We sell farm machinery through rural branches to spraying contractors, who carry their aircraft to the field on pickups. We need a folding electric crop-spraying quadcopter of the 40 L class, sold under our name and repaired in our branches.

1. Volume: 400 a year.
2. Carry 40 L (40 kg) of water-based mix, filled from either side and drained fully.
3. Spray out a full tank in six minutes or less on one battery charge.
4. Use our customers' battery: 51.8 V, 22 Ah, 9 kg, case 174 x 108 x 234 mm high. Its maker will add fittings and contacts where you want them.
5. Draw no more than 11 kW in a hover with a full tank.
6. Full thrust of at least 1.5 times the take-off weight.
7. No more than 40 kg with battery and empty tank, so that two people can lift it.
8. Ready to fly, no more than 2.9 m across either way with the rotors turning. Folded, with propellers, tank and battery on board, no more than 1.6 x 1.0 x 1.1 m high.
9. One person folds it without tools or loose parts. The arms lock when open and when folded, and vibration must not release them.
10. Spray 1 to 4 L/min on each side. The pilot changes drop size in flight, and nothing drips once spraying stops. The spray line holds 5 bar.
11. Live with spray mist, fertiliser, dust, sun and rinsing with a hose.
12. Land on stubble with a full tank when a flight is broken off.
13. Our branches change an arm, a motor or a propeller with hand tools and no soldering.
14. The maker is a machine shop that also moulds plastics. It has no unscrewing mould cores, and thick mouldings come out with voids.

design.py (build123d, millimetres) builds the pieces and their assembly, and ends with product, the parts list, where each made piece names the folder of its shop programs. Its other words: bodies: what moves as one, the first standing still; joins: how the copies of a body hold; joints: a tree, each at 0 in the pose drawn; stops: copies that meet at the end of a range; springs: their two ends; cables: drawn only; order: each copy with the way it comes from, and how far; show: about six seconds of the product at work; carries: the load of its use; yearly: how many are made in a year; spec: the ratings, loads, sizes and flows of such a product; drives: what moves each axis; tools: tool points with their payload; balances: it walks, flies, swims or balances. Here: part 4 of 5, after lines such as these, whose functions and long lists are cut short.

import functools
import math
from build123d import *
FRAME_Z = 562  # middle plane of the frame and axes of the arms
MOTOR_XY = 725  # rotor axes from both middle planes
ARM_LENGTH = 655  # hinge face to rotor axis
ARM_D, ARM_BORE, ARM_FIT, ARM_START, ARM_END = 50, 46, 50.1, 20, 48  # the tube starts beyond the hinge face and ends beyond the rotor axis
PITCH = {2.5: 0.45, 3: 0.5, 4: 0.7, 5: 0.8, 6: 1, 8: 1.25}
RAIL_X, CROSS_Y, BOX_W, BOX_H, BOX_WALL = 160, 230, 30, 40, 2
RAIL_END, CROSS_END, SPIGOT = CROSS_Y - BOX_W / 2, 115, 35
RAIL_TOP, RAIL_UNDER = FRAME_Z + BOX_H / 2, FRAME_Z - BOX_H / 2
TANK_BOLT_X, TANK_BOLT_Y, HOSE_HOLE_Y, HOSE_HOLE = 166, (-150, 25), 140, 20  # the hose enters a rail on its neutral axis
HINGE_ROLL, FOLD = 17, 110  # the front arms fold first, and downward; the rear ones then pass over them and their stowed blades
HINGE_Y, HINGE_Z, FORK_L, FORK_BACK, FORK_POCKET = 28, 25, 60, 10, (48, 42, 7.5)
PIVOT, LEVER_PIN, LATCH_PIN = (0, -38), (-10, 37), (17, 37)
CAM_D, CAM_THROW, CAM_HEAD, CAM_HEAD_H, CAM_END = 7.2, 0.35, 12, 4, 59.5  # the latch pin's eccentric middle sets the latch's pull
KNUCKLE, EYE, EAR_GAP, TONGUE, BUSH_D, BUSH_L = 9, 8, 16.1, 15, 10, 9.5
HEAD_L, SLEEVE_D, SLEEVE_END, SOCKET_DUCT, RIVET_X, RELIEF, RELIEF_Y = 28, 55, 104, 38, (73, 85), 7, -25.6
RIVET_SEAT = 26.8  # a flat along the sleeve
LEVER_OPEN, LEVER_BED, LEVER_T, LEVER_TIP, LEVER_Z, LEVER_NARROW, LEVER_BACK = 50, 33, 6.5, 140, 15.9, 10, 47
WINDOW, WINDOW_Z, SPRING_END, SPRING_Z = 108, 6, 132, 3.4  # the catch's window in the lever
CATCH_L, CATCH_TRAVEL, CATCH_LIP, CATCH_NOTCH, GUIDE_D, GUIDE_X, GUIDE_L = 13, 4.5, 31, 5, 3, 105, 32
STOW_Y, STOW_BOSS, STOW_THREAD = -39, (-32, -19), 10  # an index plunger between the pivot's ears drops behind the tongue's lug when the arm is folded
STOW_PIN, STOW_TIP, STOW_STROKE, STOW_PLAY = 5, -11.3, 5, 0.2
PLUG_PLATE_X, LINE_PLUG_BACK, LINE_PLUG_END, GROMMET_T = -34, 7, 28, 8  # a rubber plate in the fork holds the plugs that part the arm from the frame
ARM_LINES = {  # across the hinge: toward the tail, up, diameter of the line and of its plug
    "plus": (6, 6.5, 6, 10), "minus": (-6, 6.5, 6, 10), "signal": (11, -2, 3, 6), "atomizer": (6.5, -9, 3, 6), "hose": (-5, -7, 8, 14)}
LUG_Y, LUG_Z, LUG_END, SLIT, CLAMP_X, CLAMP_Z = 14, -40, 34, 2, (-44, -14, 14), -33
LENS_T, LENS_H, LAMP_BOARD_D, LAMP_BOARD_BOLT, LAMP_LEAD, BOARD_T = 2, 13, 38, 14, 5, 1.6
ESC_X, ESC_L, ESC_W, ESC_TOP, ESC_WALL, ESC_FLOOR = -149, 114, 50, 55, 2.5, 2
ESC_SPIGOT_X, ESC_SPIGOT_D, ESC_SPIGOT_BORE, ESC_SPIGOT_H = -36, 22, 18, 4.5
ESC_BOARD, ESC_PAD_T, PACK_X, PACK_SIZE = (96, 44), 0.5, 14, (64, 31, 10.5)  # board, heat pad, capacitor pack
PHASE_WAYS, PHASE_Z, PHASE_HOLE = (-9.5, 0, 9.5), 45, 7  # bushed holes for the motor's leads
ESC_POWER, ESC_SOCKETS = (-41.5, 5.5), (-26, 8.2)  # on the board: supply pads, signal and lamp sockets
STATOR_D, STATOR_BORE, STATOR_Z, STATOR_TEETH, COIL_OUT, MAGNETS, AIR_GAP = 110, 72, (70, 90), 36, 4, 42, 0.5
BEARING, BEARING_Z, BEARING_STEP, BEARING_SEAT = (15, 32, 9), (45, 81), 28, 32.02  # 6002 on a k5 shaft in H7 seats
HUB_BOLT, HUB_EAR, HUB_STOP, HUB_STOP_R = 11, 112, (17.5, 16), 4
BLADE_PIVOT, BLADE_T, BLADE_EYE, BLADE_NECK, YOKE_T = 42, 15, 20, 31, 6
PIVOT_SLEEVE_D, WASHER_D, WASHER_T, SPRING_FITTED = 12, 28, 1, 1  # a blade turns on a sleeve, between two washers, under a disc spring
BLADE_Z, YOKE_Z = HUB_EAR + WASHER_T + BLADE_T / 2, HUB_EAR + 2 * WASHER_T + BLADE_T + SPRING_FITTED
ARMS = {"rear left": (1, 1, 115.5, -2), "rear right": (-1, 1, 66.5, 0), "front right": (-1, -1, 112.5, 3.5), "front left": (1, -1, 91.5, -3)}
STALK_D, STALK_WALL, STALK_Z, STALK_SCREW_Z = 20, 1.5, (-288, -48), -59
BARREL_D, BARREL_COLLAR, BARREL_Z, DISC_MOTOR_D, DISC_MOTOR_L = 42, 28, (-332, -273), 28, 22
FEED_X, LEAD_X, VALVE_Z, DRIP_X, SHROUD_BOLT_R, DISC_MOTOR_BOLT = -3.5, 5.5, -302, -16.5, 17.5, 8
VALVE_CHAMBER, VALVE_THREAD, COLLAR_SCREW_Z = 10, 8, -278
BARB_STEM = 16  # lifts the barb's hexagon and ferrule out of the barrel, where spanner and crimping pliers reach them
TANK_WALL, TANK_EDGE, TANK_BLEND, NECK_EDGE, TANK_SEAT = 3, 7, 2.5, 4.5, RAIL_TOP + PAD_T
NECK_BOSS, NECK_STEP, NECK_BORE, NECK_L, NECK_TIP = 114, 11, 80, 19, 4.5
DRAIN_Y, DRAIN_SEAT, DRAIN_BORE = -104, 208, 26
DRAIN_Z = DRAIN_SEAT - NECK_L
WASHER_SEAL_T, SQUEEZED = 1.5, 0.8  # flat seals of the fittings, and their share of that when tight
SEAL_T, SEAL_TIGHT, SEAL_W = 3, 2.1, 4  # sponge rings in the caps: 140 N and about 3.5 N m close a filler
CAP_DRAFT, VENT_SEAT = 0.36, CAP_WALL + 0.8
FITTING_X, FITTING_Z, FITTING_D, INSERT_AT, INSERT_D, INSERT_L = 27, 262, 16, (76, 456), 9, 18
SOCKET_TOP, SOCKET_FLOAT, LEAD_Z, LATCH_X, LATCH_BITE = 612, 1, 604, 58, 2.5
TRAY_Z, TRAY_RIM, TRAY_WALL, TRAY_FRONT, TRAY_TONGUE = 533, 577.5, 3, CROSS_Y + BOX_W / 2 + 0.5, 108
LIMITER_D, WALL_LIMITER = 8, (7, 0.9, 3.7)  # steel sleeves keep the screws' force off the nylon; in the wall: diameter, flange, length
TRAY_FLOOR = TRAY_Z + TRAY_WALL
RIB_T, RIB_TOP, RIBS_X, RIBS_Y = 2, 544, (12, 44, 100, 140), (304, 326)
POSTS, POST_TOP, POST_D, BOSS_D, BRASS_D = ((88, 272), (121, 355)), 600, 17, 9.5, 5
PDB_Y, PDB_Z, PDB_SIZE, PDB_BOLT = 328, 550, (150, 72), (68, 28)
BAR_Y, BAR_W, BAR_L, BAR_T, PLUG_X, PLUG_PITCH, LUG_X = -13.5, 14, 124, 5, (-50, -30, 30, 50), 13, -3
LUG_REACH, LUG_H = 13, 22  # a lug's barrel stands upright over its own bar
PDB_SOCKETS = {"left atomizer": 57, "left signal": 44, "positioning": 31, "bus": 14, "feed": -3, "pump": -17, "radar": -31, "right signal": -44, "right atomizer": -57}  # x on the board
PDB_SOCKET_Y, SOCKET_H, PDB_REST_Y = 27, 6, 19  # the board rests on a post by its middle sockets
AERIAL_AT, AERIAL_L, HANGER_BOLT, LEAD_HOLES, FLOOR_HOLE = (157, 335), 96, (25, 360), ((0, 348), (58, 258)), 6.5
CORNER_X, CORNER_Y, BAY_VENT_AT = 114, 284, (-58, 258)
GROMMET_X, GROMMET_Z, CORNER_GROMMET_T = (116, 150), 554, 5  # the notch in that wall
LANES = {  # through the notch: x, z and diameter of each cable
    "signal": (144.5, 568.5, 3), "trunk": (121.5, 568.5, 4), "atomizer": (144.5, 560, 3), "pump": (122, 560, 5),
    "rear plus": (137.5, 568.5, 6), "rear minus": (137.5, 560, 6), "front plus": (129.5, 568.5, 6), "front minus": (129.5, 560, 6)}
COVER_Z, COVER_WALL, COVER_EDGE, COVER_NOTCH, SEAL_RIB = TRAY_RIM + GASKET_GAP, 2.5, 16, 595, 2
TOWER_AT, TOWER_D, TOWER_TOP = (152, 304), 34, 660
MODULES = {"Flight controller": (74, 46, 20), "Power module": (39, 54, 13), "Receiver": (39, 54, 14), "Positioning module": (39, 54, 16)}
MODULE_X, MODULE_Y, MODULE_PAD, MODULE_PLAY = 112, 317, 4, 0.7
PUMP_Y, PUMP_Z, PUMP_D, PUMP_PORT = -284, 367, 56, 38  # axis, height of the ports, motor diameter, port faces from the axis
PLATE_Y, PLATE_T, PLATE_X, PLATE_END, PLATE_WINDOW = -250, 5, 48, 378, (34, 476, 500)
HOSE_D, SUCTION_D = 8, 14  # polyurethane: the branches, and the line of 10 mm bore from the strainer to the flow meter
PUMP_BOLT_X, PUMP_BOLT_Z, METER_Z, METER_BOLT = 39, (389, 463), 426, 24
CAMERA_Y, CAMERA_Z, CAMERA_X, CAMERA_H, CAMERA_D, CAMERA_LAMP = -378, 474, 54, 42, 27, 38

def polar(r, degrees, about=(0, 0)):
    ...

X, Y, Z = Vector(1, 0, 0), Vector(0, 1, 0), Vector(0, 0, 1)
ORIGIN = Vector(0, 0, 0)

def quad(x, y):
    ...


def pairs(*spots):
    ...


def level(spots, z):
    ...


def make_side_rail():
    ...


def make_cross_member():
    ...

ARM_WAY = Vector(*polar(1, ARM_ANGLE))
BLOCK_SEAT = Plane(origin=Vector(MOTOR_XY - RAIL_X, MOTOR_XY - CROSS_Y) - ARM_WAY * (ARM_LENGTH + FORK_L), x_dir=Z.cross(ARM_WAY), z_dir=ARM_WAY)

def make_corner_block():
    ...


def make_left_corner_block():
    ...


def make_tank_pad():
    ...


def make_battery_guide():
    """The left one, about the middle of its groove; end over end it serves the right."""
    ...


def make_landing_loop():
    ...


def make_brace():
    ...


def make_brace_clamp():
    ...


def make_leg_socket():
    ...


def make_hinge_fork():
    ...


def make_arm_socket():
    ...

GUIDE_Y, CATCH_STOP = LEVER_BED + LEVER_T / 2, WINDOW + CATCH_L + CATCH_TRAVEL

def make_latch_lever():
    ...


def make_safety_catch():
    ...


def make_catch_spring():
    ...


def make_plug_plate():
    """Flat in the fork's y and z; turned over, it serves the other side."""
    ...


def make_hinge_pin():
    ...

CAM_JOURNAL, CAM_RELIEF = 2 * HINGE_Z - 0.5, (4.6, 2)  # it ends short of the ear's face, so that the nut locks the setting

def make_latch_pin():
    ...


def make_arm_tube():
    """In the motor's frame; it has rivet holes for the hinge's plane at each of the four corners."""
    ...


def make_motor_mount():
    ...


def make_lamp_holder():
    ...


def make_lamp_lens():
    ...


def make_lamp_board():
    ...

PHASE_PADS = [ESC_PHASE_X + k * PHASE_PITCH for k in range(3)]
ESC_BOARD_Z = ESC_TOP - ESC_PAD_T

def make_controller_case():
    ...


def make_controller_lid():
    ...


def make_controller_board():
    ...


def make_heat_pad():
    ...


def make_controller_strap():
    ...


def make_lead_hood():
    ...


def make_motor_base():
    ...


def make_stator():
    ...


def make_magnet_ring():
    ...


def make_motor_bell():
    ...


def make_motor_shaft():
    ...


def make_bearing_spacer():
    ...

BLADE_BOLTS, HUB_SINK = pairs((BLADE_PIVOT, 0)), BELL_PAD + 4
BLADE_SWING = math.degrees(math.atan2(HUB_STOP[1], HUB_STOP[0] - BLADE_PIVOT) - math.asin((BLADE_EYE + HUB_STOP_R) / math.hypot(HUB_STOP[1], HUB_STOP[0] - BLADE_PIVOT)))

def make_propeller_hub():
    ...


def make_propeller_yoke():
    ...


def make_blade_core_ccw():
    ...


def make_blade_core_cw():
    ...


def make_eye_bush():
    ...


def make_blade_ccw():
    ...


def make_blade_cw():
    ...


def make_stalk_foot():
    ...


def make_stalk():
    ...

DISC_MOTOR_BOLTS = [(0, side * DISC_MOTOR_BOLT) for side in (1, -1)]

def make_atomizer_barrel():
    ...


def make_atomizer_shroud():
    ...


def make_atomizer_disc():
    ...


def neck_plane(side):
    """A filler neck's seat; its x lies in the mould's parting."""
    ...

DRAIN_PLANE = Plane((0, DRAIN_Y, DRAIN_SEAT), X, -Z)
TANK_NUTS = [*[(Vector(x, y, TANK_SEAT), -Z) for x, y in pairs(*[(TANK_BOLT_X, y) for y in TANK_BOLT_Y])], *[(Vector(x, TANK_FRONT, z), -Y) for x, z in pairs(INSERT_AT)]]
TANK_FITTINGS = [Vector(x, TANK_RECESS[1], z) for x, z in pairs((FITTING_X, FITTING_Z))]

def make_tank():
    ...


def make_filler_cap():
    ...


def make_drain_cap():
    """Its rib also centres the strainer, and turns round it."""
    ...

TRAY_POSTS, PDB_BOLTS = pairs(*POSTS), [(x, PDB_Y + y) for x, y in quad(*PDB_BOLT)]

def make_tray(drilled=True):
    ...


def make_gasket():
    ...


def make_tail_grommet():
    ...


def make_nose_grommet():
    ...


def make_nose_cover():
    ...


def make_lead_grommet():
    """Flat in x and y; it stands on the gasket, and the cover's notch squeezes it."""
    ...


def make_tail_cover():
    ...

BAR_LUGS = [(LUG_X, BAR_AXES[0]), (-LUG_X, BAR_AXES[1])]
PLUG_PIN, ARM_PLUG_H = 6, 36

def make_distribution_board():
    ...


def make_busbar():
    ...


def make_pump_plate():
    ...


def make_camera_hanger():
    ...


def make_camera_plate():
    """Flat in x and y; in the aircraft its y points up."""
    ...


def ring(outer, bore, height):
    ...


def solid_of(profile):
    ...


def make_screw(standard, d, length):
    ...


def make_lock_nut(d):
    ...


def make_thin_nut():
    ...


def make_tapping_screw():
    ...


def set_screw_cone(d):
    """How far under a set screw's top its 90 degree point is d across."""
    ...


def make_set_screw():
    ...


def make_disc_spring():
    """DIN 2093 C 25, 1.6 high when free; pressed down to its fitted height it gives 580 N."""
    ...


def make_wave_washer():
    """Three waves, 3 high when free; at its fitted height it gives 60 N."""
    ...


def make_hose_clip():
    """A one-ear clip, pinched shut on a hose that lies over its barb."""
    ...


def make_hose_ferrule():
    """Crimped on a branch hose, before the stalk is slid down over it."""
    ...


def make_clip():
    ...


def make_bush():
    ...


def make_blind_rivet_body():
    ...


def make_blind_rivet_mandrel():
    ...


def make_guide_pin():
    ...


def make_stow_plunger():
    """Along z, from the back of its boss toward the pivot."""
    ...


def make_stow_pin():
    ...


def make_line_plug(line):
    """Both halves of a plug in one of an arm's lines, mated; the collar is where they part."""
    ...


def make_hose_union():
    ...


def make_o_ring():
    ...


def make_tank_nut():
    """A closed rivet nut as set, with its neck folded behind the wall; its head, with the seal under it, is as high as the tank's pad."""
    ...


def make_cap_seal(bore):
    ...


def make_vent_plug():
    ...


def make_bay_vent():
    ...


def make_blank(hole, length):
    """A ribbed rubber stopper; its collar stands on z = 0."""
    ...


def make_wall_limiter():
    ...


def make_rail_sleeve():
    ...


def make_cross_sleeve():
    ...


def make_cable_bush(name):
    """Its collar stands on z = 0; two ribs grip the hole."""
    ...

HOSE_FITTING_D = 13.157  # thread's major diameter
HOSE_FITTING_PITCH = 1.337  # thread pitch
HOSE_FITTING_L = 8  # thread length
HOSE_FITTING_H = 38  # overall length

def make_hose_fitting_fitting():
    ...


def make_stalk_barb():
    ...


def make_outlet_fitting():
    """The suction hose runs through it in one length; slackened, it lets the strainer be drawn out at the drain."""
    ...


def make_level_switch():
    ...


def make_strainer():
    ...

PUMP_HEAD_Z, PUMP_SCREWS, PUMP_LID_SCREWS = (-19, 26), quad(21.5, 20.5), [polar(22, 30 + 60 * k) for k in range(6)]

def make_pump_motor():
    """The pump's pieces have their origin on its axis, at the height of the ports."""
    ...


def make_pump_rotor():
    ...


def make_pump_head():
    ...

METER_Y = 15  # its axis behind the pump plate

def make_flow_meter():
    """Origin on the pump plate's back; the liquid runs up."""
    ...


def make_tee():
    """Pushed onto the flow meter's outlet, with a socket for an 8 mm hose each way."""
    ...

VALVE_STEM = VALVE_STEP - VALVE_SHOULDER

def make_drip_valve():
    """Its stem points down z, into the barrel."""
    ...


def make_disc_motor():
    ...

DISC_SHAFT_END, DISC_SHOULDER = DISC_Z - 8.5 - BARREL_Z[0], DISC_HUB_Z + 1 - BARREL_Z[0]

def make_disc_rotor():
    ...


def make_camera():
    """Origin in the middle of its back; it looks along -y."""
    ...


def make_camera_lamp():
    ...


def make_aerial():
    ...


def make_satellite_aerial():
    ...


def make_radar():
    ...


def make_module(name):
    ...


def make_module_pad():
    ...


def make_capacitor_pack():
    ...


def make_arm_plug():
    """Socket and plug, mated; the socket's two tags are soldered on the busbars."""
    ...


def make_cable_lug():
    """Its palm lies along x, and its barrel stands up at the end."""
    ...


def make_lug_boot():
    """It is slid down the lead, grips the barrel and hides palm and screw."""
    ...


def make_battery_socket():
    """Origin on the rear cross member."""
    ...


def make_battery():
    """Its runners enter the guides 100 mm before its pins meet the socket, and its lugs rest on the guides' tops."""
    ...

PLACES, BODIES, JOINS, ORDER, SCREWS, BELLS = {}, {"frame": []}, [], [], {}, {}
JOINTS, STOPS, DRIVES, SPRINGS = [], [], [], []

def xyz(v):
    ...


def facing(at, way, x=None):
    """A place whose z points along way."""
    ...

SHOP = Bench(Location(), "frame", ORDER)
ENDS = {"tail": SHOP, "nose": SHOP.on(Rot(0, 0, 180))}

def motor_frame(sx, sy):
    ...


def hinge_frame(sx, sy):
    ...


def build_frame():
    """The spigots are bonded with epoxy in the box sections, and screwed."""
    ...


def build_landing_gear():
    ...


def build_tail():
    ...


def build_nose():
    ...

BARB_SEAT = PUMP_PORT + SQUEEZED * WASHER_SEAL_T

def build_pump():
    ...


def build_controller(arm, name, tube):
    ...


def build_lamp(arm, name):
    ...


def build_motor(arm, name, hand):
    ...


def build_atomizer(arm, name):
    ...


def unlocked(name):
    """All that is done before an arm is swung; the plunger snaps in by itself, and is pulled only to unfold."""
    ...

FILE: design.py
def build_arm(name, corner):
    sx, sy, fork = *ARMS[name][:2], f"Hinge fork-{corner}"
    up, body = sx * sy, f"{name} arm"
    bench = SHOP.group(body).on(body=body)
    root, arm = bench.on(hinge_frame(sx, sy)), bench.on(motor_frame(sx, sy))
    socket = root.put("Arm socket")
    for side in (1, -1):
        root.put("Hinge bush", facing((*PIVOT, side * TONGUE), Z * side), Z * side, 12, press=socket)
    root.bush("Socket bush", ORIGIN, -X, socket)
    latch_pin = root.latch_pin(up)
    tube = arm.put("Arm tube", way=X, travel=95, glue=socket)
    for x in RIVET_X:
        root.step(rivet := [root.copy(part, facing((x, -RIVET_SEAT, 0), -Y)) for part in ("Rivet", "Rivet mandrel")], -Y, 15)
        JOINS.append([*rivet, "crimp"])
    build_controller(arm, name, tube)
    mount = arm.put("Motor mount", way=X, travel=110, clamp=tube)
    build_lamp(arm, name)
    arm.screws("cap", 4, 25, [(x, -LUG_Y, CLAMP_Z) for x in CLAMP_X], -Y)
    build_motor(arm, name, up)
    if sy > 0:
        build_atomizer(arm, name)
    hinge = SHOP.on(hinge_frame(sx, sy))
    hinge.step([f"@{body}"], X, 40)
    hinge.pin(PIVOT, up)

    latch = hinge.group(f"{name} latch").on(body=f"{name} lever")
    lever = latch.put("Latch lever")
    catch = latch.put("Safety catch", way=-Y, travel=20, body=f"{name} catch")
    spring = latch.put("Catch spring", facing((WINDOW + CATCH_L, GUIDE_Y, 0), X), Y, 10)
    latch.put("Guide pin", facing((GUIDE_X, GUIDE_Y, 0), X), X, 40, glue=lever)
    hinge.step([f"@{name} latch"], [X * 13, Y * 13, X * 40, Y * 40])
    hinge.pin(LEVER_PIN, up)

    front = name.replace("rear", "front")  # a rear arm is folded over the front arm of its side
    hinge.joint(f"{name} fold", "hinge", body, (*PIVOT, 0), -Z, range=[0, FOLD], after={**unlocked(name), **({**unlocked(front), f"{front} fold": FOLD} if sy > 0 else {})}, holds_by=[lever, latch_pin])
    hinge.joint(f"{name} stow", "slide", f"{name} stow pin", (STOW_BOSS[0], STOW_Y, 0), -X, range=[0, STOW_STROKE], holds_by=[f"{part}-{corner}" for part in ("Stow plunger", "Stow pin")])
    hinge.joint(f"{name} latch", "hinge", latch.body, (*LEVER_PIN, 0), Z, range=[0, LEVER_OPEN], after={f"{name} catch": CATCH_TRAVEL}, holds_by=[catch, socket])
    latch.joint(f"{name} catch", "slide", f"{name} catch", (WINDOW, GUIDE_Y, 0), X, range=[0, CATCH_TRAVEL])
    for joint, ends in (("fold", ((0, socket, fork), (FOLD, socket, fork))), ("latch", ((0, lever, socket), (LEVER_OPEN, lever, fork))), ("catch", ((0, catch, lever), (CATCH_TRAVEL, catch, lever)))):
        STOPS.extend({"joint": f"{name} {joint}", "at": at, "between": [a, b]} for at, a, b in ends)
    SPRINGS.append({"copy": spring, "from": [latch.body, hinge.point((SPRING_END, GUIDE_Y, 0))], "to": [f"{name} catch", hinge.point((WINDOW + CATCH_L, GUIDE_Y, 0))]})


def close_covers():
    for end, bay in ENDS.items():
        lid = bay.group(f"{end} cover")
        shell = lid.put(f"{end.capitalize()} cover")
        for at in TRAY_POSTS:
            lid.put("Cover insert", facing((*at, POST_TOP), -Z), -Z, 12, press=shell)  # knurled and melted in
        for at in pairs(TOWER_AT) * (end == "tail"):
            lid.put("Satellite aerial", Pos(*at, TOWER_TOP - COVER_WALL), -Z, 90, glue=shell)
        bay.step([f"@{end} cover"], Z, 60)
        bay.screws("cap", 4, 10, level(TRAY_POSTS, POST_TOP - TRAY_WALL), -Z)


CAP_PLACE = Location((0, 0, NECK_L + SEAL_TIGHT), (0, 0, 180))


def build_tank():
    """Its fittings are spin-welded."""
    unit = SHOP.group("tank")
    tank = unit.put("Tank")
    for at, way in TANK_NUTS:
        unit.put("Tank nut", facing(at, way), way, 25, crimp=tank)
    for name, at in zip(("Level switch", "Outlet fitting"), TANK_FITTINGS):
        unit.put(name, facing(at, -Y, X), -Y, 40, weld=tank)
    neck = unit.on(DRAIN_PLANE.location * CAP_PLACE)
    drain = neck.group("drain cap").on(body="drain cap")
    cap = drain.put("Drain cap")
    seal = drain.put("Drain seal", Pos(0, 0, -SEAL_T), -Z, 25, press=cap)
    drain.put("Strainer", Rot(180, 0, 0), -Z, 25, rests=cap)  # its hose holds it down, and keeps it from turning with the cap
    drain.clip((0, 0, -52), -Z)
    neck.screw_on(drain.body, 70, seal, tank)
    for side, name in ((1, "left filler cap"), (-1, "right filler cap")):
        neck = unit.on(neck_plane(side).location * CAP_PLACE)
        filler = neck.group(name).on(body=name)
        cap = filler.put("Filler cap")
        seal = filler.put("Filler seal", Pos(0, 0, -SEAL_T), -Z, 25, press=cap)
        filler.put("Vent plug", Pos(0, 0, VENT_SEAT), Z, 10, snap=cap)
        neck.screw_on(name, 25, seal, tank)
    SHOP.step(["@tank"], Z, 520)
    SHOP.screws("cap", 6, 55, [(at.X, at.Y, RAIL_UNDER) for at, _ in TANK_NUTS[:4]], -Z)
    SHOP.put("Battery", way=Z, travel=320, snap="Cross member-1")


def fit_propeller(name):
    sx, sy, angle, lead = ARMS[name]
    rotor = SHOP.on(Location((sx * MOTOR_XY, sy * MOTOR_XY, FRAME_Z), (0, 0, angle)), f"{name} rotor")
    hub, hand = rotor.put("Propeller hub", way=Z, travel=10), "CCW" if sx == sy else "CW"
    rotor.screws("cap", 4, 12, level(quad(HUB_BOLT, HUB_BOLT), HUB_SINK), Z, 25, BELLS[name])
    for k, (at, turn) in enumerate(zip(BLADE_BOLTS, (0, lead))):
        joint = f"{name} blade {k + 1}"
        rotor.put("Pivot sleeve", Pos(*at, HUB_EAR), Z, 20)
        rotor.put("Blade washer", Pos(*at, HUB_EAR), Z, 20)
        moulded = rotor.group(joint).on(Location((*at, BLADE_Z), (0, 0, 180 * k + turn)), joint)
        bush = moulded.put("Eye bush", Pos(0, 0, -BLADE_T / 2))
        core = moulded.put(f"Blade core {hand}", way=Z, travel=30, overmould=bush)
        vane = moulded.put(f"Blade {hand}", way=Z, travel=30, overmould=core)
        JOINS.append([vane, bush, "overmould"])
        rotor.step([f"@{joint}"], Z, 30)
        washer = rotor.put("Blade washer", Pos(*at, BLADE_Z + BLADE_T / 2), Z, 20)
        rotor.put("Disc spring", Pos(*at, YOKE_Z - SPRING_FITTED), Z, 20)
        ends = [round(side * BLADE_SWING - turn, 1) for side in (-1, 1)]  # the disc spring gives 1 N m of friction
        rotor.joint(joint, "hinge", joint, (*at, BLADE_Z), Z, range=ends, holds_by=[washer, vane])
        STOPS.extend({"joint": joint, "at": end, "between": [vane, hub]} for end in ends)
    rotor.put("Propeller yoke", Pos(0, 0, YOKE_Z), Z, 10)
    rotor.screws("cap", 8, 35, level(BLADE_BOLTS, YOKE_Z + YOKE_T), Z, locked_in=hub)


def assemble():
    build_frame()
    build_tail()
    build_nose()
    build_pump()
    build_landing_gear()
    for k, name in enumerate(ARMS):
        build_arm(name, k + 1)
    close_covers()
    build_tank()
    for name in ARMS:
        fit_propeller(name)


assemble()


def placed(name, shape):
    return [place * shape for place in PLACES[name]]


def screws(name):
    return placed(name, make_screw(*SCREWS[name]))


# ---- Cables and hoses
# Supply rails
#   51.8 V main   battery with its own fuse, 210 A in a loaded hover at the allowed weight, 232 A as drawn, and 560 A for seconds: anti-spark socket, two 25 mm2 leads, busbars, four 150 A plugs
#   51.8 V feeds  from the busbars, each through a fuse of its own on the distribution board: 3 A to the power module, 12 A to the pump, 3 A to each atomizer
#   12 V, 5 V     power module, 2.5 A and 2 A: flight controller, receiver, camera and its lamps, flow meter, level switch;
#                 12 V goes back along the bus cable to the positioning module and the radar
#   12 V, 3.3 V   made on each controller board, 0.6 A: gate drivers, processor and tip lamp
# Loads and inputs
#   rotor motor   the arm's controller board: two 8 mm2 leads, 53 A in a hover at the allowed weight, 58 A as drawn, and 140 A peak, a capacitor pack, and three 6 mm2 phase leads, 80 A and 170 A;
#                 its shunt limits the winding to 170 A and trips at 230 A, its thermistor turns the power down; no encoder or brake, the position is sensed from the windings
#   throttle      CAN from the flight controller: straight to the front arms, by the bus cable and the distribution board to the rear arms
#   tip lamp      the controller board's lamp socket, two cores
#   disc motor    its own driver: feed and PWM from the distribution board, three cores
#   pump motor    its own driver: feed and PWM from the distribution board, three cores of 1.5 mm2, 7 A peak
#   flow meter, level switch, receiver    the flight controller's ports, the first two on one lead; the camera and the rod aerials go to the receiver
#   radar, positioning module             sockets on the distribution board; the satellite aerials go to the positioning module
# Stopping: the transmitter disarms the motors, the flight controller stops the other rotors within half a second of losing one,
#                 each controller stops when its signal is lost, and lifting the battery out isolates everything
CABLES = []
PLUS, MINUS, SHEATH, HOSE = "red rubber", "black rubber", "dark grey rubber", "clear"
POLES = {"plus": (1, PLUS), "minus": (-1, MINUS)}
MAIN_D, PHASE_D, SIGNAL_D, COAX_D, PACK_LEAD_D = 8, 5, 3, 2, 3.5
BEND = 3.1  # radius of a bend, in diameters
COIL_X, COIL_TURNS, COIL_R = (115, 385), 3, 14.5  # the harness is coiled in each tube; this gives the slack for the fold
BLOCK_BENDS = {  # from the grommet through a corner block's chamber
    "signal": [(-15.5, 20, 2), (-4, 14, -3)], "atomizer": [(-16, 13, -6.5), (0, 11, -7.5)], "rear plus": [(-25, 19, 6), (1.5, 8.5, 5)], "rear minus": [(-22, 12, -1), (0, 4.5, 1)],
    "trunk": [(-37, 5.5, -2), (-12, 0.5, -5)], "pump": [(-34, 8, -7.5), (-8.5, 3, -7.5)], "front plus": [(-30, 12, 7), (-5.5, 0.5, 7)], "front minus": [(-30, 9.5, 1), (-11, -0.5, 0.5)]}
RAIL_LANES = {  # in a corner block's rail duct: x, the y of the first bend, z
    "front plus": (3.1, -13.5, 5.5), "front minus": (-3.1, -14.5, 5.5), "trunk": (-6.5, -11.5, -1), "pump": (-2, -11.5, -6.8), "hose": (4.3, -15, -2.5)}
FLANK_X, FLANK_Y, FLANK_Z = 133, (-185, 60), 507  # the hoses' run under the tank's waist


def laid(d, corners, body="frame"):
    """Points and directions of a cable that is bent round the corners."""
    corners = [Vector(p) for p in corners]
    spots = [(corners[0], corners[1] - corners[0])]
    for a, b, c in zip(corners, corners[1:], corners[2:]):
        u, v = (b - a).normalized(), (c - b).normalized()
        half = math.radians(u.get_angle(v)) / 2
        back = BEND * d * math.tan(half)
        middle = [(b + (v - u).normalized() * (BEND * d * (1 / math.cos(half) - 1)), u + v)] if half > 0.4 else []
        spots += [(b - u * back, u), *middle, (b + v * back, v)]
    spots.append((corners[-1], corners[-1] - corners[-2]))
    spots = [spot for spot, after in zip(spots, spots[1:]) if (after[0] - spot[0]).length > 1] + spots[-1:]
    return [[body, xyz(p), xyz(way.normalized())] for p, way in spots]


def cable(d, finish, corners, body="frame"):
    CABLES.append({"d": d, "finish": finish, "through": laid(d, corners, body)})


def at_corner(sx, sy, *points):
    """Points about the rear left corner block, mirrored to another corner."""
    return [Vector(sx * (RAIL_X + x), sy * (CROSS_Y + y), FRAME_Z + z) for x, y, z in points]


def in_duct(along, aside, z):
    """A point by the arm duct's axis: outward from the block's face, and toward the bay."""
    return tuple(BLOCK_SEAT.origin + ARM_WAY * along + BLOCK_SEAT.x_dir * aside + Z * z)


def in_rail(sx, x, y, z):
    return Vector(sx * (RAIL_X + x), y, FRAME_Z + z)


def in_lane(sx, sy, lane, y, up=0):
    """A point in a bay, in line with a hole of the corner's grommet."""
    x, z, _ = LANES[lane]
    return Vector(sx * x, sy * y, z + up)


def into_block(sx, sy, lane):
    return [in_lane(sx, sy, lane, CORNER_Y - 15), *at_corner(sx, sy, *BLOCK_BENDS[lane])]


def into_rail(sx, sy, lane):
    """Along a block's rail duct to the end of its spigot."""
    x, _, z = RAIL_LANES[lane]
    return at_corner(sx, sy, RAIL_LANES[lane], (x, RAIL_END - SPIGOT - 4 - CROSS_Y, z))


def along_flank(sx, lane, z, inside):
    """Out of a rail by the hole in its web, and forward along the tank; heights from the rail's axis, outside and inside."""
    x = RAIL_LANES[lane][0]
    return [in_rail(sx, x, HOSE_HOLE_Y + BOX_W / 2 + x, inside), Vector(sx * FLANK_X, HOSE_HOLE_Y - 14 - z / 6, FRAME_Z + z), *(Vector(sx * FLANK_X, y, FLANK_Z + 1.4 * z) for y in FLANK_Y[::-1])]


def arm_line(name, line, finish, corners, ends):
    """From the frame to its plug in the fork; from there across the hinge, coiled along the tube, and on to the ends, which are in the motor's frame."""
    (sx, sy), (aside, up, d, _) = ARMS[name][:2], ARM_LINES[line]
    arm, body, lane = SHOP.on(motor_frame(sx, sy)), f"{name} arm", (sx * aside, up)
    reach, start, length = math.hypot(*lane), math.atan2(lane[1], lane[0]), COIL_X[1] - COIL_X[0]

    def coil(t):
        return Vector(COIL_X[0] + t * length - ARM_LENGTH, *polar(reach + (COIL_R - reach) * math.sin(math.pi * t), math.degrees(start) + 360 * COIL_TURNS * t))

    cable(d, finish, [*corners, *at_corner(sx, sy, *(in_duct(along, sy * aside, up) for along in (-1, FORK_L + PLUG_PLATE_X - LINE_PLUG_BACK)))])
    through = [[on, arm.point((x - ARM_LENGTH, *lane)), arm.way(X)] for on, x in (("frame", PLUG_PLATE_X + LINE_PLUG_END), (body, 6), (body, COIL_X[0] - 12))]
    through += [[body, arm.point(coil(k / 15)), arm.way((coil(k / 15 + 1e-3) - coil(k / 15 - 1e-3)).normalized())] for k in range(1, 15)]
    through += laid(d, [arm.point(p) for p in (coil(1) + X * 12, *ends)], body)
    CABLES.append({"d": d, "finish": finish, "through": through})


def from_socket(name, rise):
    """Up from a socket on the distribution board."""
    return [Vector(PDB_SOCKETS[name], PDB_Y + PDB_SOCKET_Y, PDB_Z + BOARD_T + z) for z in (SOCKET_H, SOCKET_H + rise)]


def from_port(x, side, port, name, reach=12, rise=0, end=-1):
    """Out of a module at x, by the port (-1, 0 or 1) of one side, and up."""
    out = [Vector(x + side * (MODULES[name][0] / 2 + far), end * MODULE_Y + 14 * port, TRAY_FLOOR + MODULE_PAD + 6.5) for far in (-4, reach)]
    return out + [out[1] + Z * rise] * (rise > 0)


def wire_power(name):
    """An arm's two supply leads; a front arm's run along the rail, inboard of the tank's bolts."""
    sx, sy = ARMS[name][:2]
    spigot, top = ESC_X + ESC_SPIGOT_X, PDB_Z + BOARD_T + BAR_T + ARM_PLUG_H
    for line, (pole, finish) in POLES.items():
        lane, y, rise = f"{name.split()[0]} {line}", PDB_Y + BAR_Y - pole * PLUG_PITCH / 2, 28 if sy > 0 else 20
        plug, drop = Vector(sx * PLUG_X[2 if sy > 0 else 3], y, top), in_lane(sx, 1, lane, y)
        way = [plug, plug + Z * rise, (drop.X, y, top + rise), drop, *into_block(sx, 1, lane)]
        if sy < 0:
            x, _, z = RAIL_LANES[lane]
            rail = [in_rail(sx, x - 5.3, at, up) for at, up in ((152, 13.5), (90, 13.5), (30, z), (-156, z))]
            way += [*into_rail(sx, 1, lane), *rail, into_rail(sx, -1, lane)[1], *at_corner(sx, -1, (x, 4 - 5 * pole, z))]
        arm_line(name, line, finish, way, [(spigot - 34, 0, 6 + 3.3 * pole), (spigot - 2.5, 4 * pole, 6), (spigot - 2.5, 4 * pole, 30), (ESC_X + ESC_POWER[0], ESC_POWER[1] * pole, ESC_BOARD_Z - BOARD_T)])


def wire_arm(name):
    sx, sy = ARMS[name][:2]
    arm, body, side = SHOP.on(motor_frame(sx, sy)), f"{name} arm", name.split()[1]
    spigot, board = ESC_X + ESC_SPIGOT_X, ESC_BOARD_Z - BOARD_T
    if sy > 0:
        start = [*from_socket(f"{side} signal", 16), in_lane(sx, 1, "signal", PDB_Y + 6)]
    else:
        start = [*from_port(0, sx, 1, "Flight controller", rise=34), in_lane(sx, -1, "signal", 310, 10), in_lane(sx, -1, "signal", 296)]
    into = [(spigot + 4.5, -3, -3), (spigot + 4.5, -3, 27), (ESC_X + ESC_SOCKETS[0], -ESC_SOCKETS[1], 37), (ESC_X + ESC_SOCKETS[0], -ESC_SOCKETS[1], board - SOCKET_H)]
    arm_line(name, "signal", SHEATH, [*start, *into_block(sx, sy, "signal")], [(spigot - 30, 9 * sx, -3), *into])
    lamp = [(ARM_END + BOARD_T, 0, 0), (ARM_END - 20, 0, 0), (8, 0, 14), (-40, 0, 14), (spigot + 4.5, 3, 10), *[(x, -y, z) for x, y, z in into[1:]]]
    cable(SIGNAL_D, SHEATH, [arm.point(p) for p in lamp], body)
    for pole, finish in POLES.values():
        end, z, x = ESC_X + PACK_X - PACK_SIZE[0] / 2, ARM_D / 2 + ESC_FLOOR + PACK_SIZE[2] / 2, ESC_X + ESC_POWER[0] + 3
        cable(PACK_LEAD_D, finish, [arm.point(p) for p in ((end, 3 * pole, z), (x, 3 * pole, z + 4), (x, 3 * pole, board))], body)
    for x, y in zip(PHASE_PADS, sorted(PHASE_WAYS, key=abs, reverse=True)):
        flat, post = board - PHASE_D / 2, -STATOR_BORE / 2 - 11.5
        points = [(ESC_X + x - 3, 0, flat), (ESC_X + x + 10, y, PHASE_Z), (post, y, PHASE_Z), (post, y, STATOR_Z[0] - COIL_OUT)]
        cable(PHASE_D, MINUS, [arm.point(p) for p in points], body)
    if sy > 0:
        way = [*from_socket(f"{side} atomizer", 11), in_lane(sx, 1, "atomizer", PDB_Y + 6), *into_block(sx, 1, "atomizer")]
        down = [(4.5, 0, 9), (4.5, 0, -100), (LEAD_X, 0, STALK_Z[0] + 50), (LEAD_X, 0, BARREL_Z[0] + DISC_MOTOR_L)]
        arm_line(name, "atomizer", SHEATH, way, [(spigot, 8 * sx, -11), (-60, 8 * sx, 0), (-25, 0, 9), *down])
        tee = Vector(sx * 14, PLATE_Y + PLATE_T + METER_Y, METER_Z + 58)
        way = [tee, tee + X * sx * 60, *along_flank(sx, "hose", 1.5, -1)[::-1], *at_corner(sx, 1, RAIL_LANES["hose"], (4, 2, -3.5))]
        down = [(-2, 0, 2), (-2, 0, -100), (FEED_X, 0, STALK_Z[0] + 70), (FEED_X, 0, STALK_Z[0] + BARB_STEM + 4)]
        arm_line(name, "hose", HOSE, way, [(spigot, -3 * sx, -12), (-90, -3 * sx, -12), (-45, 0, 1), *down])


def wire_tail():
    for (x, y), (pole, finish) in zip(BAR_LUGS, POLES.values()):
        barrel = Vector(x + pole * LUG_REACH, PDB_Y + y, PDB_Z + BOARD_T + BAR_T + LUG_H - 10)
        cable(MAIN_D, finish, [(barrel.X, CROSS_Y + 13, LEAD_Z), (barrel.X, barrel.Y, LEAD_Z), barrel])
    cable(SIGNAL_D, SHEATH, [*from_port(MODULE_X, -1, 1, "Positioning module", rise=33, end=1), *from_socket("positioning", 22)[::-1]])
    x, y = LEAD_HOLES[0]
    cable(SIGNAL_D, SHEATH, [*from_socket("radar", 10), (PDB_SOCKETS["radar"], y + 26, PDB_Z + 17), (PDB_SOCKETS["radar"], y + 26, RIB_TOP + 2), (x, y, RIB_TOP + 2), (x, y, TRAY_Z)])
    for (x, y), port in zip(pairs(TOWER_AT), (-1, 0)):
        out = from_port(MODULE_X, 1, port, "Positioning module", 20, end=1)
        over = [(across, PDB_Y + 6, 598) for across in (-x, x)] + [(x, y, 598)] if x < 0 else []
        cable(COAX_D, SHEATH, [*out, *over, (x, y, TOWER_TOP - COVER_WALL - 44)])
    for sx, socket, end in ((1, "bus", from_port(0, 1, 0, "Flight controller", 16, 27)), (-1, "feed", from_port(-MODULE_X, 1, 1, "Power module", 16, 27))):
        rear, front = ([in_lane(sx, sy, "trunk", 303), *into_block(sx, sy, "trunk"), *into_rail(sx, sy, "trunk")] for sy in (1, -1))
        rail = [in_rail(sx, -9.5, y, z) for y, z in ((158, 7), (120, 7), (60, -1), (-156, -1))]
        cable(LANES["trunk"][2], SHEATH, [*from_socket(socket, 32), (sx * 100, PDB_Y + 7, 586), *rear, *rail, *front[::-1], *end[::-1]])
    bay = [*from_socket("pump", 22), (-98, PDB_Y - 6, 572), in_lane(-1, 1, "pump", 300)]
    nose = [(-75, PUMP_Y + 16, 500), (0, PUMP_Y, 497), (0, PUMP_Y, PUMP_Z + 104)]
    cable(LANES["pump"][2], SHEATH, [*bay, *into_block(-1, 1, "pump"), *at_corner(-1, 1, RAIL_LANES["pump"]), *along_flank(-1, "pump", -5.5, -7.5), *nose])


def wire_nose():
    flight, power, radio = (functools.partial(from_port, x, name=name) for x, name in ((0, "Flight controller"), (-MODULE_X, "Power module"), (MODULE_X, "Receiver")))
    cable(SIGNAL_D, SHEATH, [power(1, 0)[0], flight(-1, 0)[0]])
    cable(SIGNAL_D, SHEATH, [radio(-1, -1)[0], flight(1, -1)[0]])
    for (x, y), port in zip(pairs(AERIAL_AT), (0, -1)):
        out = radio(1, port, reach=8, rise=18)
        cable(COAX_D, SHEATH, [*out, (x, -y, out[2].Z), (x, -y, TRAY_Z + 9)])
    (_, front), (aside, back) = LEAD_HOLES
    cable(SIGNAL_D, SHEATH, [*radio(-1, 0, rise=24), (0, -front, 572), (0, -front, CAMERA_Z + 6), (0, CAMERA_Y, CAMERA_Z + 6)])
    meter, switch = Vector(0, PLATE_Y + PLATE_T + METER_Y, METER_Z), TANK_FITTINGS[0] - Y * 22
    out = flight(-1, -1, reach=20, rise=22)
    cable(SIGNAL_D, SHEATH, [*out, (-aside, -back, out[2].Z), (-aside, -back, METER_Z + 40), meter - X * aside + Z * 20, meter - X * aside, meter - X * 19])
    cable(SIGNAL_D, SHEATH, [meter + X * 19, meter + X * 36, switch - Y * 14 + Z * 130, switch - Y * 14, switch])


def lay_hoses():
    outlet, barb, meter = TANK_FITTINGS[1], BARB_SEAT + HOSE_FITTING_H - HOSE_FITTING_L, PLATE_Y + PLATE_T + METER_Y
    cable(SUCTION_D, HOSE, [(0, DRAIN_Y, DRAIN_Z + 44), (0, DRAIN_Y, 352), (outlet.X, -18, 352), (outlet.X, -18, FITTING_Z),
                            outlet - Y * 58, (-barb - 46, -250, 295), (-barb - 46, PUMP_Y, PUMP_Z), (20 - barb, PUMP_Y, PUMP_Z)])
    cable(SUCTION_D, HOSE, [(barb - 20, PUMP_Y, PUMP_Z), (barb + 46, PUMP_Y, PUMP_Z), (barb + 46, meter, 288), (0, meter, 308), (0, meter, METER_Z - 26)])


for arm_name in ARMS:
    wire_power(arm_name)
    wire_arm(arm_name)
wire_tail()
wire_nose()
lay_hoses()


if __name__ == "__main__":
    assembly = Compound(children=[
        *placed("Cross member", make_cross_member()),  # Cross member
        *placed("Cross sleeve", make_cross_sleeve()),  # Cross sleeve
        *placed("Corner block", make_corner_block()),  # Corner block
        *placed("Left corner block", make_left_corner_block()),  # Left corner block
        *placed("Side rail", make_side_rail()),  # Side rail
        *placed("Rail sleeve", make_rail_sleeve()),  # Rail sleeve
        *placed("Rail bush", make_cable_bush("Rail bush")),  # Rail bush
        *placed("Tank pad", make_tank_pad()),  # Tank pad
        *placed("Leg socket", make_leg_socket()),  # Leg socket
        *placed("Hinge fork", make_hinge_fork()),  # Hinge fork
        *placed("Fork bush", make_cable_bush("Fork bush")),  # Fork bush
        *placed("Stow plunger", make_stow_plunger()),  # Stow plunger
        *placed("Stow pin", make_stow_pin()),  # Stow pin
        *placed("Plug plate", make_plug_plate()),  # Plug plate
        *placed("Power plug", make_line_plug("plus")),  # Power plug
        *placed("Signal plug", make_line_plug("signal")),  # Signal plug
        *placed("Atomizer plug", make_line_plug("atomizer")),  # Atomizer plug
        *placed("Hose union", make_hose_union()),  # Hose union
        *placed("Tray", make_tray()),  # Tray
        *placed("Floor limiter", ring(LIMITER_D, 5.3, RAIL_UNDER - TRAY_Z)),  # Floor limiter
        *placed("Wall limiter", make_wall_limiter()),  # Wall limiter
        *placed("Tail grommet", make_tail_grommet()),  # Tail grommet
        *placed("Nose grommet", make_nose_grommet()),  # Nose grommet
        *placed("Lead grommet", make_lead_grommet()),  # Lead grommet
        *placed("Blanking pin", make_blank(LANES["pump"][2], CORNER_GROMMET_T)),  # Blanking pin
        *placed("Blanking plug", make_blank(FLOOR_HOLE, TRAY_WALL + 1)),  # Blanking plug
        *placed("Floor bush", make_cable_bush("Floor bush")),  # Floor bush
        *placed("Bay vent", make_bay_vent()),  # Bay vent
        *placed("Gasket", make_gasket()),  # Gasket
        *placed("Terrain radar", make_radar()),  # Terrain radar
        *placed("Lock nut M4", make_lock_nut(4)),  # Lock nut M4
        *placed("Module pad", make_module_pad()),  # Module pad
        *placed("Positioning module", make_module("Positioning module")),  # Positioning module
        *placed("Distribution board", make_distribution_board()),  # Distribution board
        *placed("Busbar", make_busbar()),  # Busbar
        *placed("Cable lug", make_cable_lug()),  # Cable lug
        *placed("Lug boot", make_lug_boot()),  # Lug boot
        *placed("Washer M5", ring(10, 5.3, 1)),  # Washer M5
        *placed("Arm plug", make_arm_plug()),  # Arm plug
        *placed("Board screw", make_tapping_screw()),  # Board screw
        *placed("Battery socket", make_battery_socket()),  # Battery socket
        *placed("Battery guide", make_battery_guide()),  # Battery guide
        *placed("Lock nut M5", make_lock_nut(5)),  # Lock nut M5
        *placed("Aerial", make_aerial()),  # Aerial
        *placed("Aerial nut", make_thin_nut()),  # Aerial nut
        *placed("Camera hanger", make_camera_hanger()),  # Camera hanger
        *placed("Flight controller", make_module("Flight controller")),  # Flight controller
        *placed("Power module", make_module("Power module")),  # Power module
        *placed("Receiver", make_module("Receiver")),  # Receiver
        *placed("Camera plate", make_camera_plate()),  # Camera plate
        *placed("Camera lamp", make_camera_lamp()),  # Camera lamp
        *placed("Camera", make_camera()),  # Camera
        *placed("Pump plate", make_pump_plate()),  # Pump plate
        *placed("Pump motor", make_pump_motor()),  # Pump motor
        *placed("Pump rotor", make_pump_rotor()),  # Pump rotor
        *placed("Pump head", make_pump_head()),  # Pump head
        *placed("Barb seal", ring(18, 13.4, WASHER_SEAL_T)),  # Barb seal
        *placed("Pump barb", make_hose_fitting_fitting()),  # Pump barb
        *placed("Hose clip", make_hose_clip()),  # Hose clip
        *placed("Flow meter", make_flow_meter()),  # Flow meter
        *placed("Tee", make_tee()),  # Tee
        *placed("Landing loop", make_landing_loop()),  # Landing loop
        *placed("Washer M6", ring(12, 6.4, 1.6)),  # Washer M6
        *placed("Lock nut M6", make_lock_nut(6)),  # Lock nut M6
        *placed("Brace", make_brace()),  # Brace
        *placed("Brace clamp", make_brace_clamp()),  # Brace clamp
        *placed("Arm socket", make_arm_socket()),  # Arm socket
        *placed("Hinge bush", make_bush()),  # Hinge bush
        *placed("Socket bush", make_cable_bush("Socket bush")),  # Socket bush
        *placed("Latch pin", make_latch_pin()),  # Latch pin
        *placed("Arm tube", make_arm_tube()),  # Arm tube
        *placed("Rivet", make_blind_rivet_body()),  # Rivet
        *placed("Rivet mandrel", make_blind_rivet_mandrel()),  # Rivet mandrel
        *placed("Controller case", make_controller_case()),  # Controller case
        *placed("Case bush", make_cable_bush("Case bush")),  # Case bush
        *placed("Capacitor pack", make_capacitor_pack()),  # Capacitor pack
        *placed("Phase bush", make_cable_bush("Phase bush")),  # Phase bush
        *placed("Controller lid", make_controller_lid()),  # Controller lid
        *placed("Heat pad", make_heat_pad()),  # Heat pad
        *placed("Controller board", make_controller_board()),  # Controller board
        *placed("Lead hood", make_lead_hood()),  # Lead hood
        *placed("Controller strap", make_controller_strap()),  # Controller strap
        *placed("Motor mount", make_motor_mount()),  # Motor mount
        *placed("Lamp holder", make_lamp_holder()),  # Lamp holder
        *placed("Lamp bush", make_cable_bush("Lamp bush")),  # Lamp bush
        *placed("Lamp board", make_lamp_board()),  # Lamp board
        *placed("Lamp seal", make_o_ring()),  # Lamp seal
        *placed("Lamp lens", make_lamp_lens()),  # Lamp lens
        *placed("Motor base", make_motor_base()),  # Motor base
        *placed("Bearing outer ring", ring(BEARING[1], 20.9, BEARING[2])),  # Bearing outer ring
        *placed("Bearing inner ring", ring(20.4, BEARING[0], BEARING[2])),  # Bearing inner ring
        *placed("Bearing spacer", make_bearing_spacer()),  # Bearing spacer
        *placed("Wave washer", make_wave_washer()),  # Wave washer
        *placed("Stator", make_stator()),  # Stator
        *placed("Motor bell", make_motor_bell()),  # Motor bell
        *placed("Magnet ring", make_magnet_ring()),  # Magnet ring
        *placed("Motor shaft", make_motor_shaft()),  # Motor shaft
        *placed("Shaft washer", ring(18, 6.4, 1.6)),  # Shaft washer
        *placed("Atomizer barrel", make_atomizer_barrel()),  # Atomizer barrel
        *placed("Stalk barb", make_stalk_barb()),  # Stalk barb
        *placed("Hose ferrule", make_hose_ferrule()),  # Hose ferrule
        *placed("Valve seal", ring(13, 8, WASHER_SEAL_T)),  # Valve seal
        *placed("Drip valve", make_drip_valve()),  # Drip valve
        *placed("Atomizer shroud", make_atomizer_shroud()),  # Atomizer shroud
        *placed("Disc motor", make_disc_motor()),  # Disc motor
        *placed("Disc rotor", make_disc_rotor()),  # Disc rotor
        *placed("Atomizer disc", make_atomizer_disc()),  # Atomizer disc
        *placed("Stalk", make_stalk()),  # Stalk
        *placed("Set screw M4x6", make_set_screw()),  # Set screw M4x6
        *placed("Stalk foot", make_stalk_foot()),  # Stalk foot
        *placed("Stalk bush", make_cable_bush("Stalk bush")),  # Stalk bush
        *placed("Hinge pin", make_hinge_pin()),  # Hinge pin
        *placed("Pin clip", make_clip()),  # Pin clip
        *placed("Latch lever", make_latch_lever()),  # Latch lever
        *placed("Safety catch", make_safety_catch()),  # Safety catch
        *placed("Catch spring", make_catch_spring()),  # Catch spring
        *placed("Guide pin", make_guide_pin()),  # Guide pin

        *placed("Tail cover", make_tail_cover()),  # Tail cover
        *placed("Cover insert", solid_of([(2, 0), (BRASS_D / 2, 0), (BRASS_D / 2, -8), (2, -8)])),  # Cover insert
        *placed("Satellite aerial", make_satellite_aerial()),  # Satellite aerial
        *placed("Nose cover", make_nose_cover()),  # Nose cover
        *placed("Tank", make_tank()),  # Tank
        *placed("Tank nut", make_tank_nut()),  # Tank nut
        *placed("Level switch", make_level_switch()),  # Level switch
        *placed("Outlet fitting", make_outlet_fitting()),  # Outlet fitting
        *placed("Drain cap", make_drain_cap()),  # Drain cap
        *placed("Drain seal", make_cap_seal(DRAIN_BORE)),  # Drain seal
        *placed("Strainer", make_strainer()),  # Strainer
        *placed("Filler cap", make_filler_cap()),  # Filler cap
        *placed("Filler seal", make_cap_seal(NECK_BORE)),  # Filler seal
        *placed("Vent plug", make_vent_plug()),  # Vent plug
        *placed("Battery", make_battery()),  # Battery
        *placed("Propeller hub", make_propeller_hub()),  # Propeller hub
        *placed("Pivot sleeve", ring(PIVOT_SLEEVE_D, 8.2, YOKE_Z - HUB_EAR)),  # Pivot sleeve
        *placed("Blade washer", ring(WASHER_D, PIVOT_SLEEVE_D + 0.2, WASHER_T)),  # Blade washer
        *placed("Blade CCW", make_blade_ccw()),  # Blade CCW
        *placed("Eye bush", make_eye_bush()),  # Eye bush
        *placed("Blade core CCW", make_blade_core_ccw()),  # Blade core CCW
        *placed("Blade core CW", make_blade_core_cw()),  # Blade core CW
        *placed("Disc spring", make_disc_spring()),  # Disc spring
        *placed("Propeller yoke", make_propeller_yoke()),  # Propeller yoke
        *placed("Blade CW", make_blade_cw()),  # Blade CW
        *screws("Cap screw M3x50"),  # Cap screw M3x50
        *screws("Cap screw M4x10"),  # Cap screw M4x10
        *screws("Cap screw M4x12"),  # Cap screw M4x12
        *screws("Cap screw M4x14"),  # Cap screw M4x14
        *screws("Cap screw M4x25"),  # Cap screw M4x25
        *screws("Cap screw M5x16"),  # Cap screw M5x16
        *screws("Cap screw M5x65"),  # Cap screw M5x65
        *screws("Cap screw M6x25"),  # Cap screw M6x25
        *screws("Cap screw M6x55"),  # Cap screw M6x55
        *screws("Cap screw M8x35"),  # Cap screw M8x35
        *screws("Button screw M2.5x5"),  # Button screw M2.5x5
        *screws("Button screw M2.5x6"),  # Button screw M2.5x6
        *screws("Button screw M3x6"),  # Button screw M3x6
        *screws("Button screw M3x8"),  # Button screw M3x8
        *screws("Button screw M3x10"),  # Button screw M3x10
        *screws("Button screw M4x6"),  # Button screw M4x6
        *screws("Button screw M4x10"),  # Button screw M4x10
        *screws("Button screw M4x12"),  # Button screw M4x12
        *screws("Button screw M5x8"),  # Button screw M5x8
        *screws("Button screw M5x12"),  # Button screw M5x12
        *screws("Button screw M5x16"),  # Button screw M5x16
        *screws("Button screw M5x20"),  # Button screw M5x20
        *screws("Button screw M5x35"),  # Button screw M5x35
        *screws("Button screw M5x45"),  # Button screw M5x45
        *screws("Button screw M6x12"),  # Button screw M6x12
        *screws("Button screw M6x50"),  # Button screw M6x50
    ])


def made(folder, material, finish, **words):
    return {"folder": folder, "material": material, "finish": finish, **words}


def bought(name, material, finish, grams, **words):
    return {"bought": name, "material": material, "finish": finish, "grams": grams, **words}


def thread(male, d, start, end, pitch=None):
    return {"male": male, "d": d, "pitch": pitch or PITCH[d], "from": xyz(start), "to": xyz(end)}


AL, AL_HARD, AL_BOX, AL_SHEET = "aluminium 6061-T6", "aluminium 7075-T6", "aluminium 6063-T6", "aluminium 5052-H32"
BLACK, BLACK_PAINT, BLACK_PLASTIC, GREEN, RUBBER = "#1b1c20 anodised aluminium", "#1b1c20 paint", "#1a1a1e plastic", "#17961a plastic", "black rubber"
MOTOR_SET = "frameless brushless outrunner motor 110 x 20, 85 KV, 52 V, 10 N m"
PUMP_MOTOR = "brushless motor 56 x 78 with foot and eccentric, 52 V 150 W, 4500 rpm, sealed, with driver"
PLUNGER = "index plunger M10 x 1, hardened pin 5 mm, stroke 5, spring 6 to 14 N, stainless"
RIVET = "blind rivet 4 x 8, dome, stainless, grip 2.5 to 4.5"
CAMERA = "forward camera with two LED spots, 12 V 8 W"
DISC_MOTOR = "brushless motor 28 x 22, 52 V 80 W, 14000 rpm, sealed, with driver"

PIECES = {
    "Side rail": made("side_rail", AL_BOX, BLACK),
    "Cross member": made("cross_member", AL_BOX, BLACK),
    "Corner block": made("corner_block", AL, BLACK),
    "Left corner block": made("left_corner_block", AL, BLACK),
    "Tank pad": made("tank_pad", "rubber EPDM", RUBBER),
    "Leg socket": made("leg_socket", AL, BLACK),
    "Landing loop": made("landing_loop", AL, BLACK_PAINT),
    "Brace": made("brace", AL, BLACK_PAINT),
    "Brace clamp": made("brace_clamp", "PA6-GF30", BLACK_PLASTIC),
    "Hinge fork": made("hinge_fork", AL_HARD, BLACK),
    "Arm socket": made("arm_socket", AL_HARD, BLACK),
    "Latch lever": made("latch_lever", AL_HARD, "#4a4e56 anodised aluminium"),
    "Safety catch": made("safety_catch", AL_HARD, "aluminium"),
    "Catch spring": made("catch_spring", "stainless steel 304", "stainless steel"),
    "Hinge pin": made("hinge_pin", "stainless steel 420", "stainless steel"),
    "Latch pin": made("latch_pin", "stainless steel 420", "stainless steel", threads=[thread(True, 6, (0, 0, -CAM_END), (0, 0, -CAM_JOURNAL - CAM_RELIEF[1]))]),
    "Motor mount": made("motor_mount", AL, BLACK),
    "Lamp holder": made("lamp_holder", AL, BLACK),
    "Lamp lens": made("lamp_lens", "PC", "#e6e4ff plastic"),
    "Lamp board": made("lamp_board", "FR4", "white plastic"),
    "Controller case": made("controller_case", AL, BLACK),
    "Controller lid": made("controller_lid", AL, BLACK),
    "Controller board": made("controller_board", "FR4", "green plastic"),
    "Controller strap": made("controller_strap", AL_SHEET, BLACK),
    "Lead hood": made("lead_hood", "PA6-GF30", BLACK_PLASTIC),
    "Motor base": made("motor_base", AL, BLACK),
    "Motor bell": made("motor_bell", AL, BLACK),
    "Motor shaft": made("motor_shaft", "stainless steel 420", "stainless steel"),
    "Bearing spacer": made("bearing_spacer", AL, "aluminium"),
    "Propeller hub": made("propeller_hub", AL_HARD, BLACK),
    "Propeller yoke": made("propeller_yoke", AL_HARD, BLACK),
    "Blade CCW": made("blade_ccw", "PA6-GF30", "#22222c plastic"),
    "Blade CW": made("blade_cw", "PA6-GF30", "#22222c plastic"),
    "Blade core CCW": made("blade_core_ccw", "PA6-GF30", "#22222c plastic"),
    "Blade core CW": made("blade_core_cw", "PA6-GF30", "#22222c plastic"),
    "Stalk foot": made("stalk_foot", AL, BLACK),
    "Stalk": made("stalk", AL, BLACK),
    "Atomizer barrel": made("atomizer_barrel", AL, "#33363c anodised aluminium"),
    "Atomizer shroud": made("atomizer_shroud", "acetal (POM)", BLACK_PLASTIC),
    "Atomizer disc": made("atomizer_disc", "acetal (POM)", BLACK_PLASTIC),
    "Tank": made("tank", "HDPE", "#eceeec plastic"),
    "Filler cap": made("filler_cap", "PP", BLACK_PLASTIC),
    "Drain cap": made("drain_cap", "PP", BLACK_PLASTIC),
    "Tray": made("tray", "PA6-GF30", BLACK_PLASTIC),
    "Gasket": made("gasket", "foam", RUBBER),  # closed-cell EPDM
    "Tail grommet": made("tail_grommet", "rubber EPDM", RUBBER),
    "Nose grommet": made("nose_grommet", "rubber EPDM", RUBBER),
    "Lead grommet": made("lead_grommet", "rubber EPDM", RUBBER),
    "Plug plate": made("plug_plate", "rubber EPDM", RUBBER),
    "Battery guide": made("battery_guide", AL, BLACK),
    "Nose cover": made("nose_cover", "ASA", GREEN),
    "Tail cover": made("tail_cover", "ASA", GREEN),
    "Distribution board": made("distribution_board", "FR4", "black plastic"),  # lacquered against the spray after soldering
    "Busbar": made("busbar", "copper", "copper"),
    "Pump plate": made("pump_plate", AL_SHEET, BLACK),
    "Camera hanger": made("camera_hanger", AL_SHEET, BLACK),
    "Camera plate": made("camera_plate", AL_SHEET, BLACK),
    "Arm tube": bought("carbon fibre tube 50 x 46 x 683, cut and drilled by its maker", "carbon fibre", "#26282e plastic", 315),
    "Stator": bought(MOTOR_SET, "electrical steel and copper", "copper", 760),
    "Magnet ring": bought(MOTOR_SET, "steel and NdFeB", BLACK_PAINT, 260),
    "Bearing outer ring": {"bought": "BEARING 6002"},
    "Bearing inner ring": {"bought": "BEARING 6002"},
    "Wave washer": bought("wave spring washer for a 32 mm bearing, 31.5 x 26.5 x 0.35, 3 high, stainless", "stainless spring steel", "stainless steel", 0.7, flexible=True),
    "Shaft washer": bought("large or penny washer ISO7093 M6, 18 x 1.6, stainless", "stainless steel", "stainless steel", 2.8),
    "Blade washer": bought("thrust washer 12.2 x 28 x 1, acetal with PTFE", "acetal", "dark grey plastic", 0.7),
    "Pivot sleeve": bought("spacer sleeve 12 x 8.2 x 18, ground, stainless", "stainless steel", "stainless steel", 8.5),
    "Eye bush": bought("insert bush 16 x 12.1 x 15, knurled outside, bronze", "phosphor bronze", "brass", 11),
    "Disc spring": bought("disc spring DIN 2093 C, 25 x 12.2 x 0.7, 600 N, stainless", "stainless spring steel", "stainless steel", 2),
    "Capacitor pack": bought("capacitor pack 6 x 220 uF 80 V, hybrid polymer, 30 A ripple, with leads", "aluminium", "#20308a plastic", 28),
    "Hinge bush": bought("flanged composite bush 8 x 10 x 9.5, flange 15", "steel, bronze and PTFE", "steel", 2.7),
    "Stow plunger": bought(PLUNGER, "stainless steel", "blackened steel", 11, threads=[thread(True, STOW_THREAD, ORIGIN, (0, 0, STOW_BOSS[1] - STOW_BOSS[0] + 2), 1)]),
    "Stow pin": bought(PLUNGER, "stainless steel", BLACK_PLASTIC, 7),
    "Power plug": bought("single-pole bullet plug and socket, 6 mm gold contact, 150 A, in sealing sleeves, keyed by its gender", "brass and nylon", "#e8b020 plastic", 9),
    "Signal plug": bought("round plug and socket, 4 poles, IP67", "nylon", BLACK_PLASTIC, 2),
    "Atomizer plug": bought("round plug and socket, 3 poles, 60 V 3 A, IP67", "nylon", "#2040a0 plastic", 2),
    "Hose union": bought("push-in union for 8 mm hose, 10 bar", "PBT", "light grey plastic", 6),
    "Floor limiter": bought("compression limiter 8 x 5.3 x 9, knurled, stainless", "stainless steel", "stainless steel", 2),
    "Wall limiter": bought("flanged compression limiter 7 x 5.3 x 3.7, knurled, stainless", "stainless steel", "stainless steel", 0.9),
    "Blanking pin": bought("blanking pin for a 5 mm cable seal", "rubber EPDM", RUBBER, 0.2),
    "Blanking plug": bought("blanking plug for a 6.5 mm hole", "rubber EPDM", RUBBER, 0.2),
    "Bay vent": bought("snap-in membrane vent for a 6.5 mm hole, IP67", "PP", BLACK_PLASTIC, 0.3),
    "Pin clip": {"bought": "DIN6799 6"},
    "Guide pin": {"bought": "ISO2338 3x32"},
    "Rivet": bought(RIVET, "stainless steel", "stainless steel", 0.9, set=True),
    "Rivet mandrel": bought(RIVET, "stainless steel", "stainless steel", 0.37, set=True),
    "Lamp seal": {"bought": "ORING 40x1.5"},
    "Heat pad": bought("thermal pad 96 x 44 x 0.5, silicone, 3 W/mK", "silicone", "grey rubber", 5),
    "Disc motor": bought(DISC_MOTOR, "steel", "dark grey paint", 62, threads=[thread(False, 2.5, (*at, 0), (*at, 5)) for at in DISC_MOTOR_BOLTS]),
    "Disc rotor": bought(DISC_MOTOR, "stainless steel", "stainless steel", 14, threads=[thread(True, 5, (0, 0, DISC_SHAFT_END), (0, 0, DISC_SHAFT_END + 10))]),
    "Stalk barb": bought("hose barb fitting M6, hose 6 mm, long stem, brass", "brass", "brass", 8, threads=[thread(True, 6, ORIGIN, (0, 0, -6))]),
    "Drip valve": bought("anti-drip valve M8 x 1, opens at 0.7 bar, FKM diaphragm", "acetal", "stainless steel", 9,
                         threads=[thread(True, 8, (0, 0, -VALVE_STEM), (0, 0, -VALVE_STEM - VALVE_THREAD), 1)]),
    "Valve seal": bought("flat sealing ring 13 x 8 x 1.5, FKM", "rubber FKM", RUBBER, 0.2),
    "Hose clip": bought("one-ear hose clip for 14 mm hose, stainless", "stainless steel", "stainless steel", 1.2),
    "Hose ferrule": bought("crimp ferrule for 8 mm hose, stainless", "stainless steel", "stainless steel", 0.7),
    "Pump motor": bought(PUMP_MOTOR, "aluminium", BLACK, 350, threads=[thread(False, 3, (*at, PUMP_HEAD_Z[1]), (*at, PUMP_HEAD_Z[1] + 7)) for at in PUMP_SCREWS]),
    "Pump rotor": bought(PUMP_MOTOR, "steel", "steel", 170),
    "Pump head": bought("diaphragm pump head 8 L/min, 5 bar, G1/4, with check valves and pressure switch", "nylon", "#3c4a66 plastic", 150,
                        threads=[thread(False, HOSE_FITTING_D, (side * PUMP_PORT, 0, 0), (side * (PUMP_PORT - 10), 0, 0), HOSE_FITTING_PITCH) for side in (1, -1)]),
    "Pump barb": bought("hose barb fitting G1/4, hose 10 mm, straight, brass", "brass", "brass", 23.9,
                        threads=[thread(True, HOSE_FITTING_D, (0, 0, -HOSE_FITTING_PITCH), (0, 0, -HOSE_FITTING_L), HOSE_FITTING_PITCH)]),
    "Barb seal": bought("flat sealing ring 18 x 13.4 x 1.5, FKM", "rubber FKM", "#9a3020 rubber", 0.3),
    **{f"Washer M{d}": {"bought": f"ISO7089 M{d}", "finish": "stainless steel"} for d in (5, 6)},
    "Set screw M4x6": bought("set screw with cone point M4 x 6, ISO 4027, stainless", "stainless steel", "stainless steel", 0.4, threads=[thread(True, 4, (0, 0, 0), (0, 0, -set_screw_cone(4)))]),
    "Flow meter": bought("turbine flow meter 0.5 to 10 L/min, 5 V", "acetal", BLACK_PLASTIC, 45),
    "Tee": bought("push-in tee 14 to 2 x 8 mm, 10 bar", "PBT", BLACK_PLASTIC, 16),
    "Tank nut": bought("closed-end blind rivet nut M6, knurled, with a seal under its head, stainless", "stainless steel", "stainless steel", 7, set=True,
                       threads=[thread(False, 6, (0, 0, -TANK_WALL - 2), (0, 0, 1.5 - INSERT_L))]),
    "Outlet fitting": bought("spin-weld gland for a 14 mm hose, with its seal", "HDPE", "#f3efe2 plastic", 10),
    "Level switch": bought("spin-weld optical level switch 5 V", "HDPE", "#f3efe2 plastic", 14),
    "Strainer": bought("suction strainer 22 x 44, 50 mesh, barb 10 mm", "acetal and stainless steel", "white plastic", 12),
    "Filler seal": bought("sealing ring 89 x 78 x 3, closed-cell FKM sponge", "foam", RUBBER, 1),
    "Drain seal": bought("sealing ring 35 x 24 x 3, closed-cell FKM sponge", "foam", RUBBER, 0.4),
    "Rail sleeve": bought("spacer 9 x 6.4 x 35.7", "aluminium", "aluminium", 3),
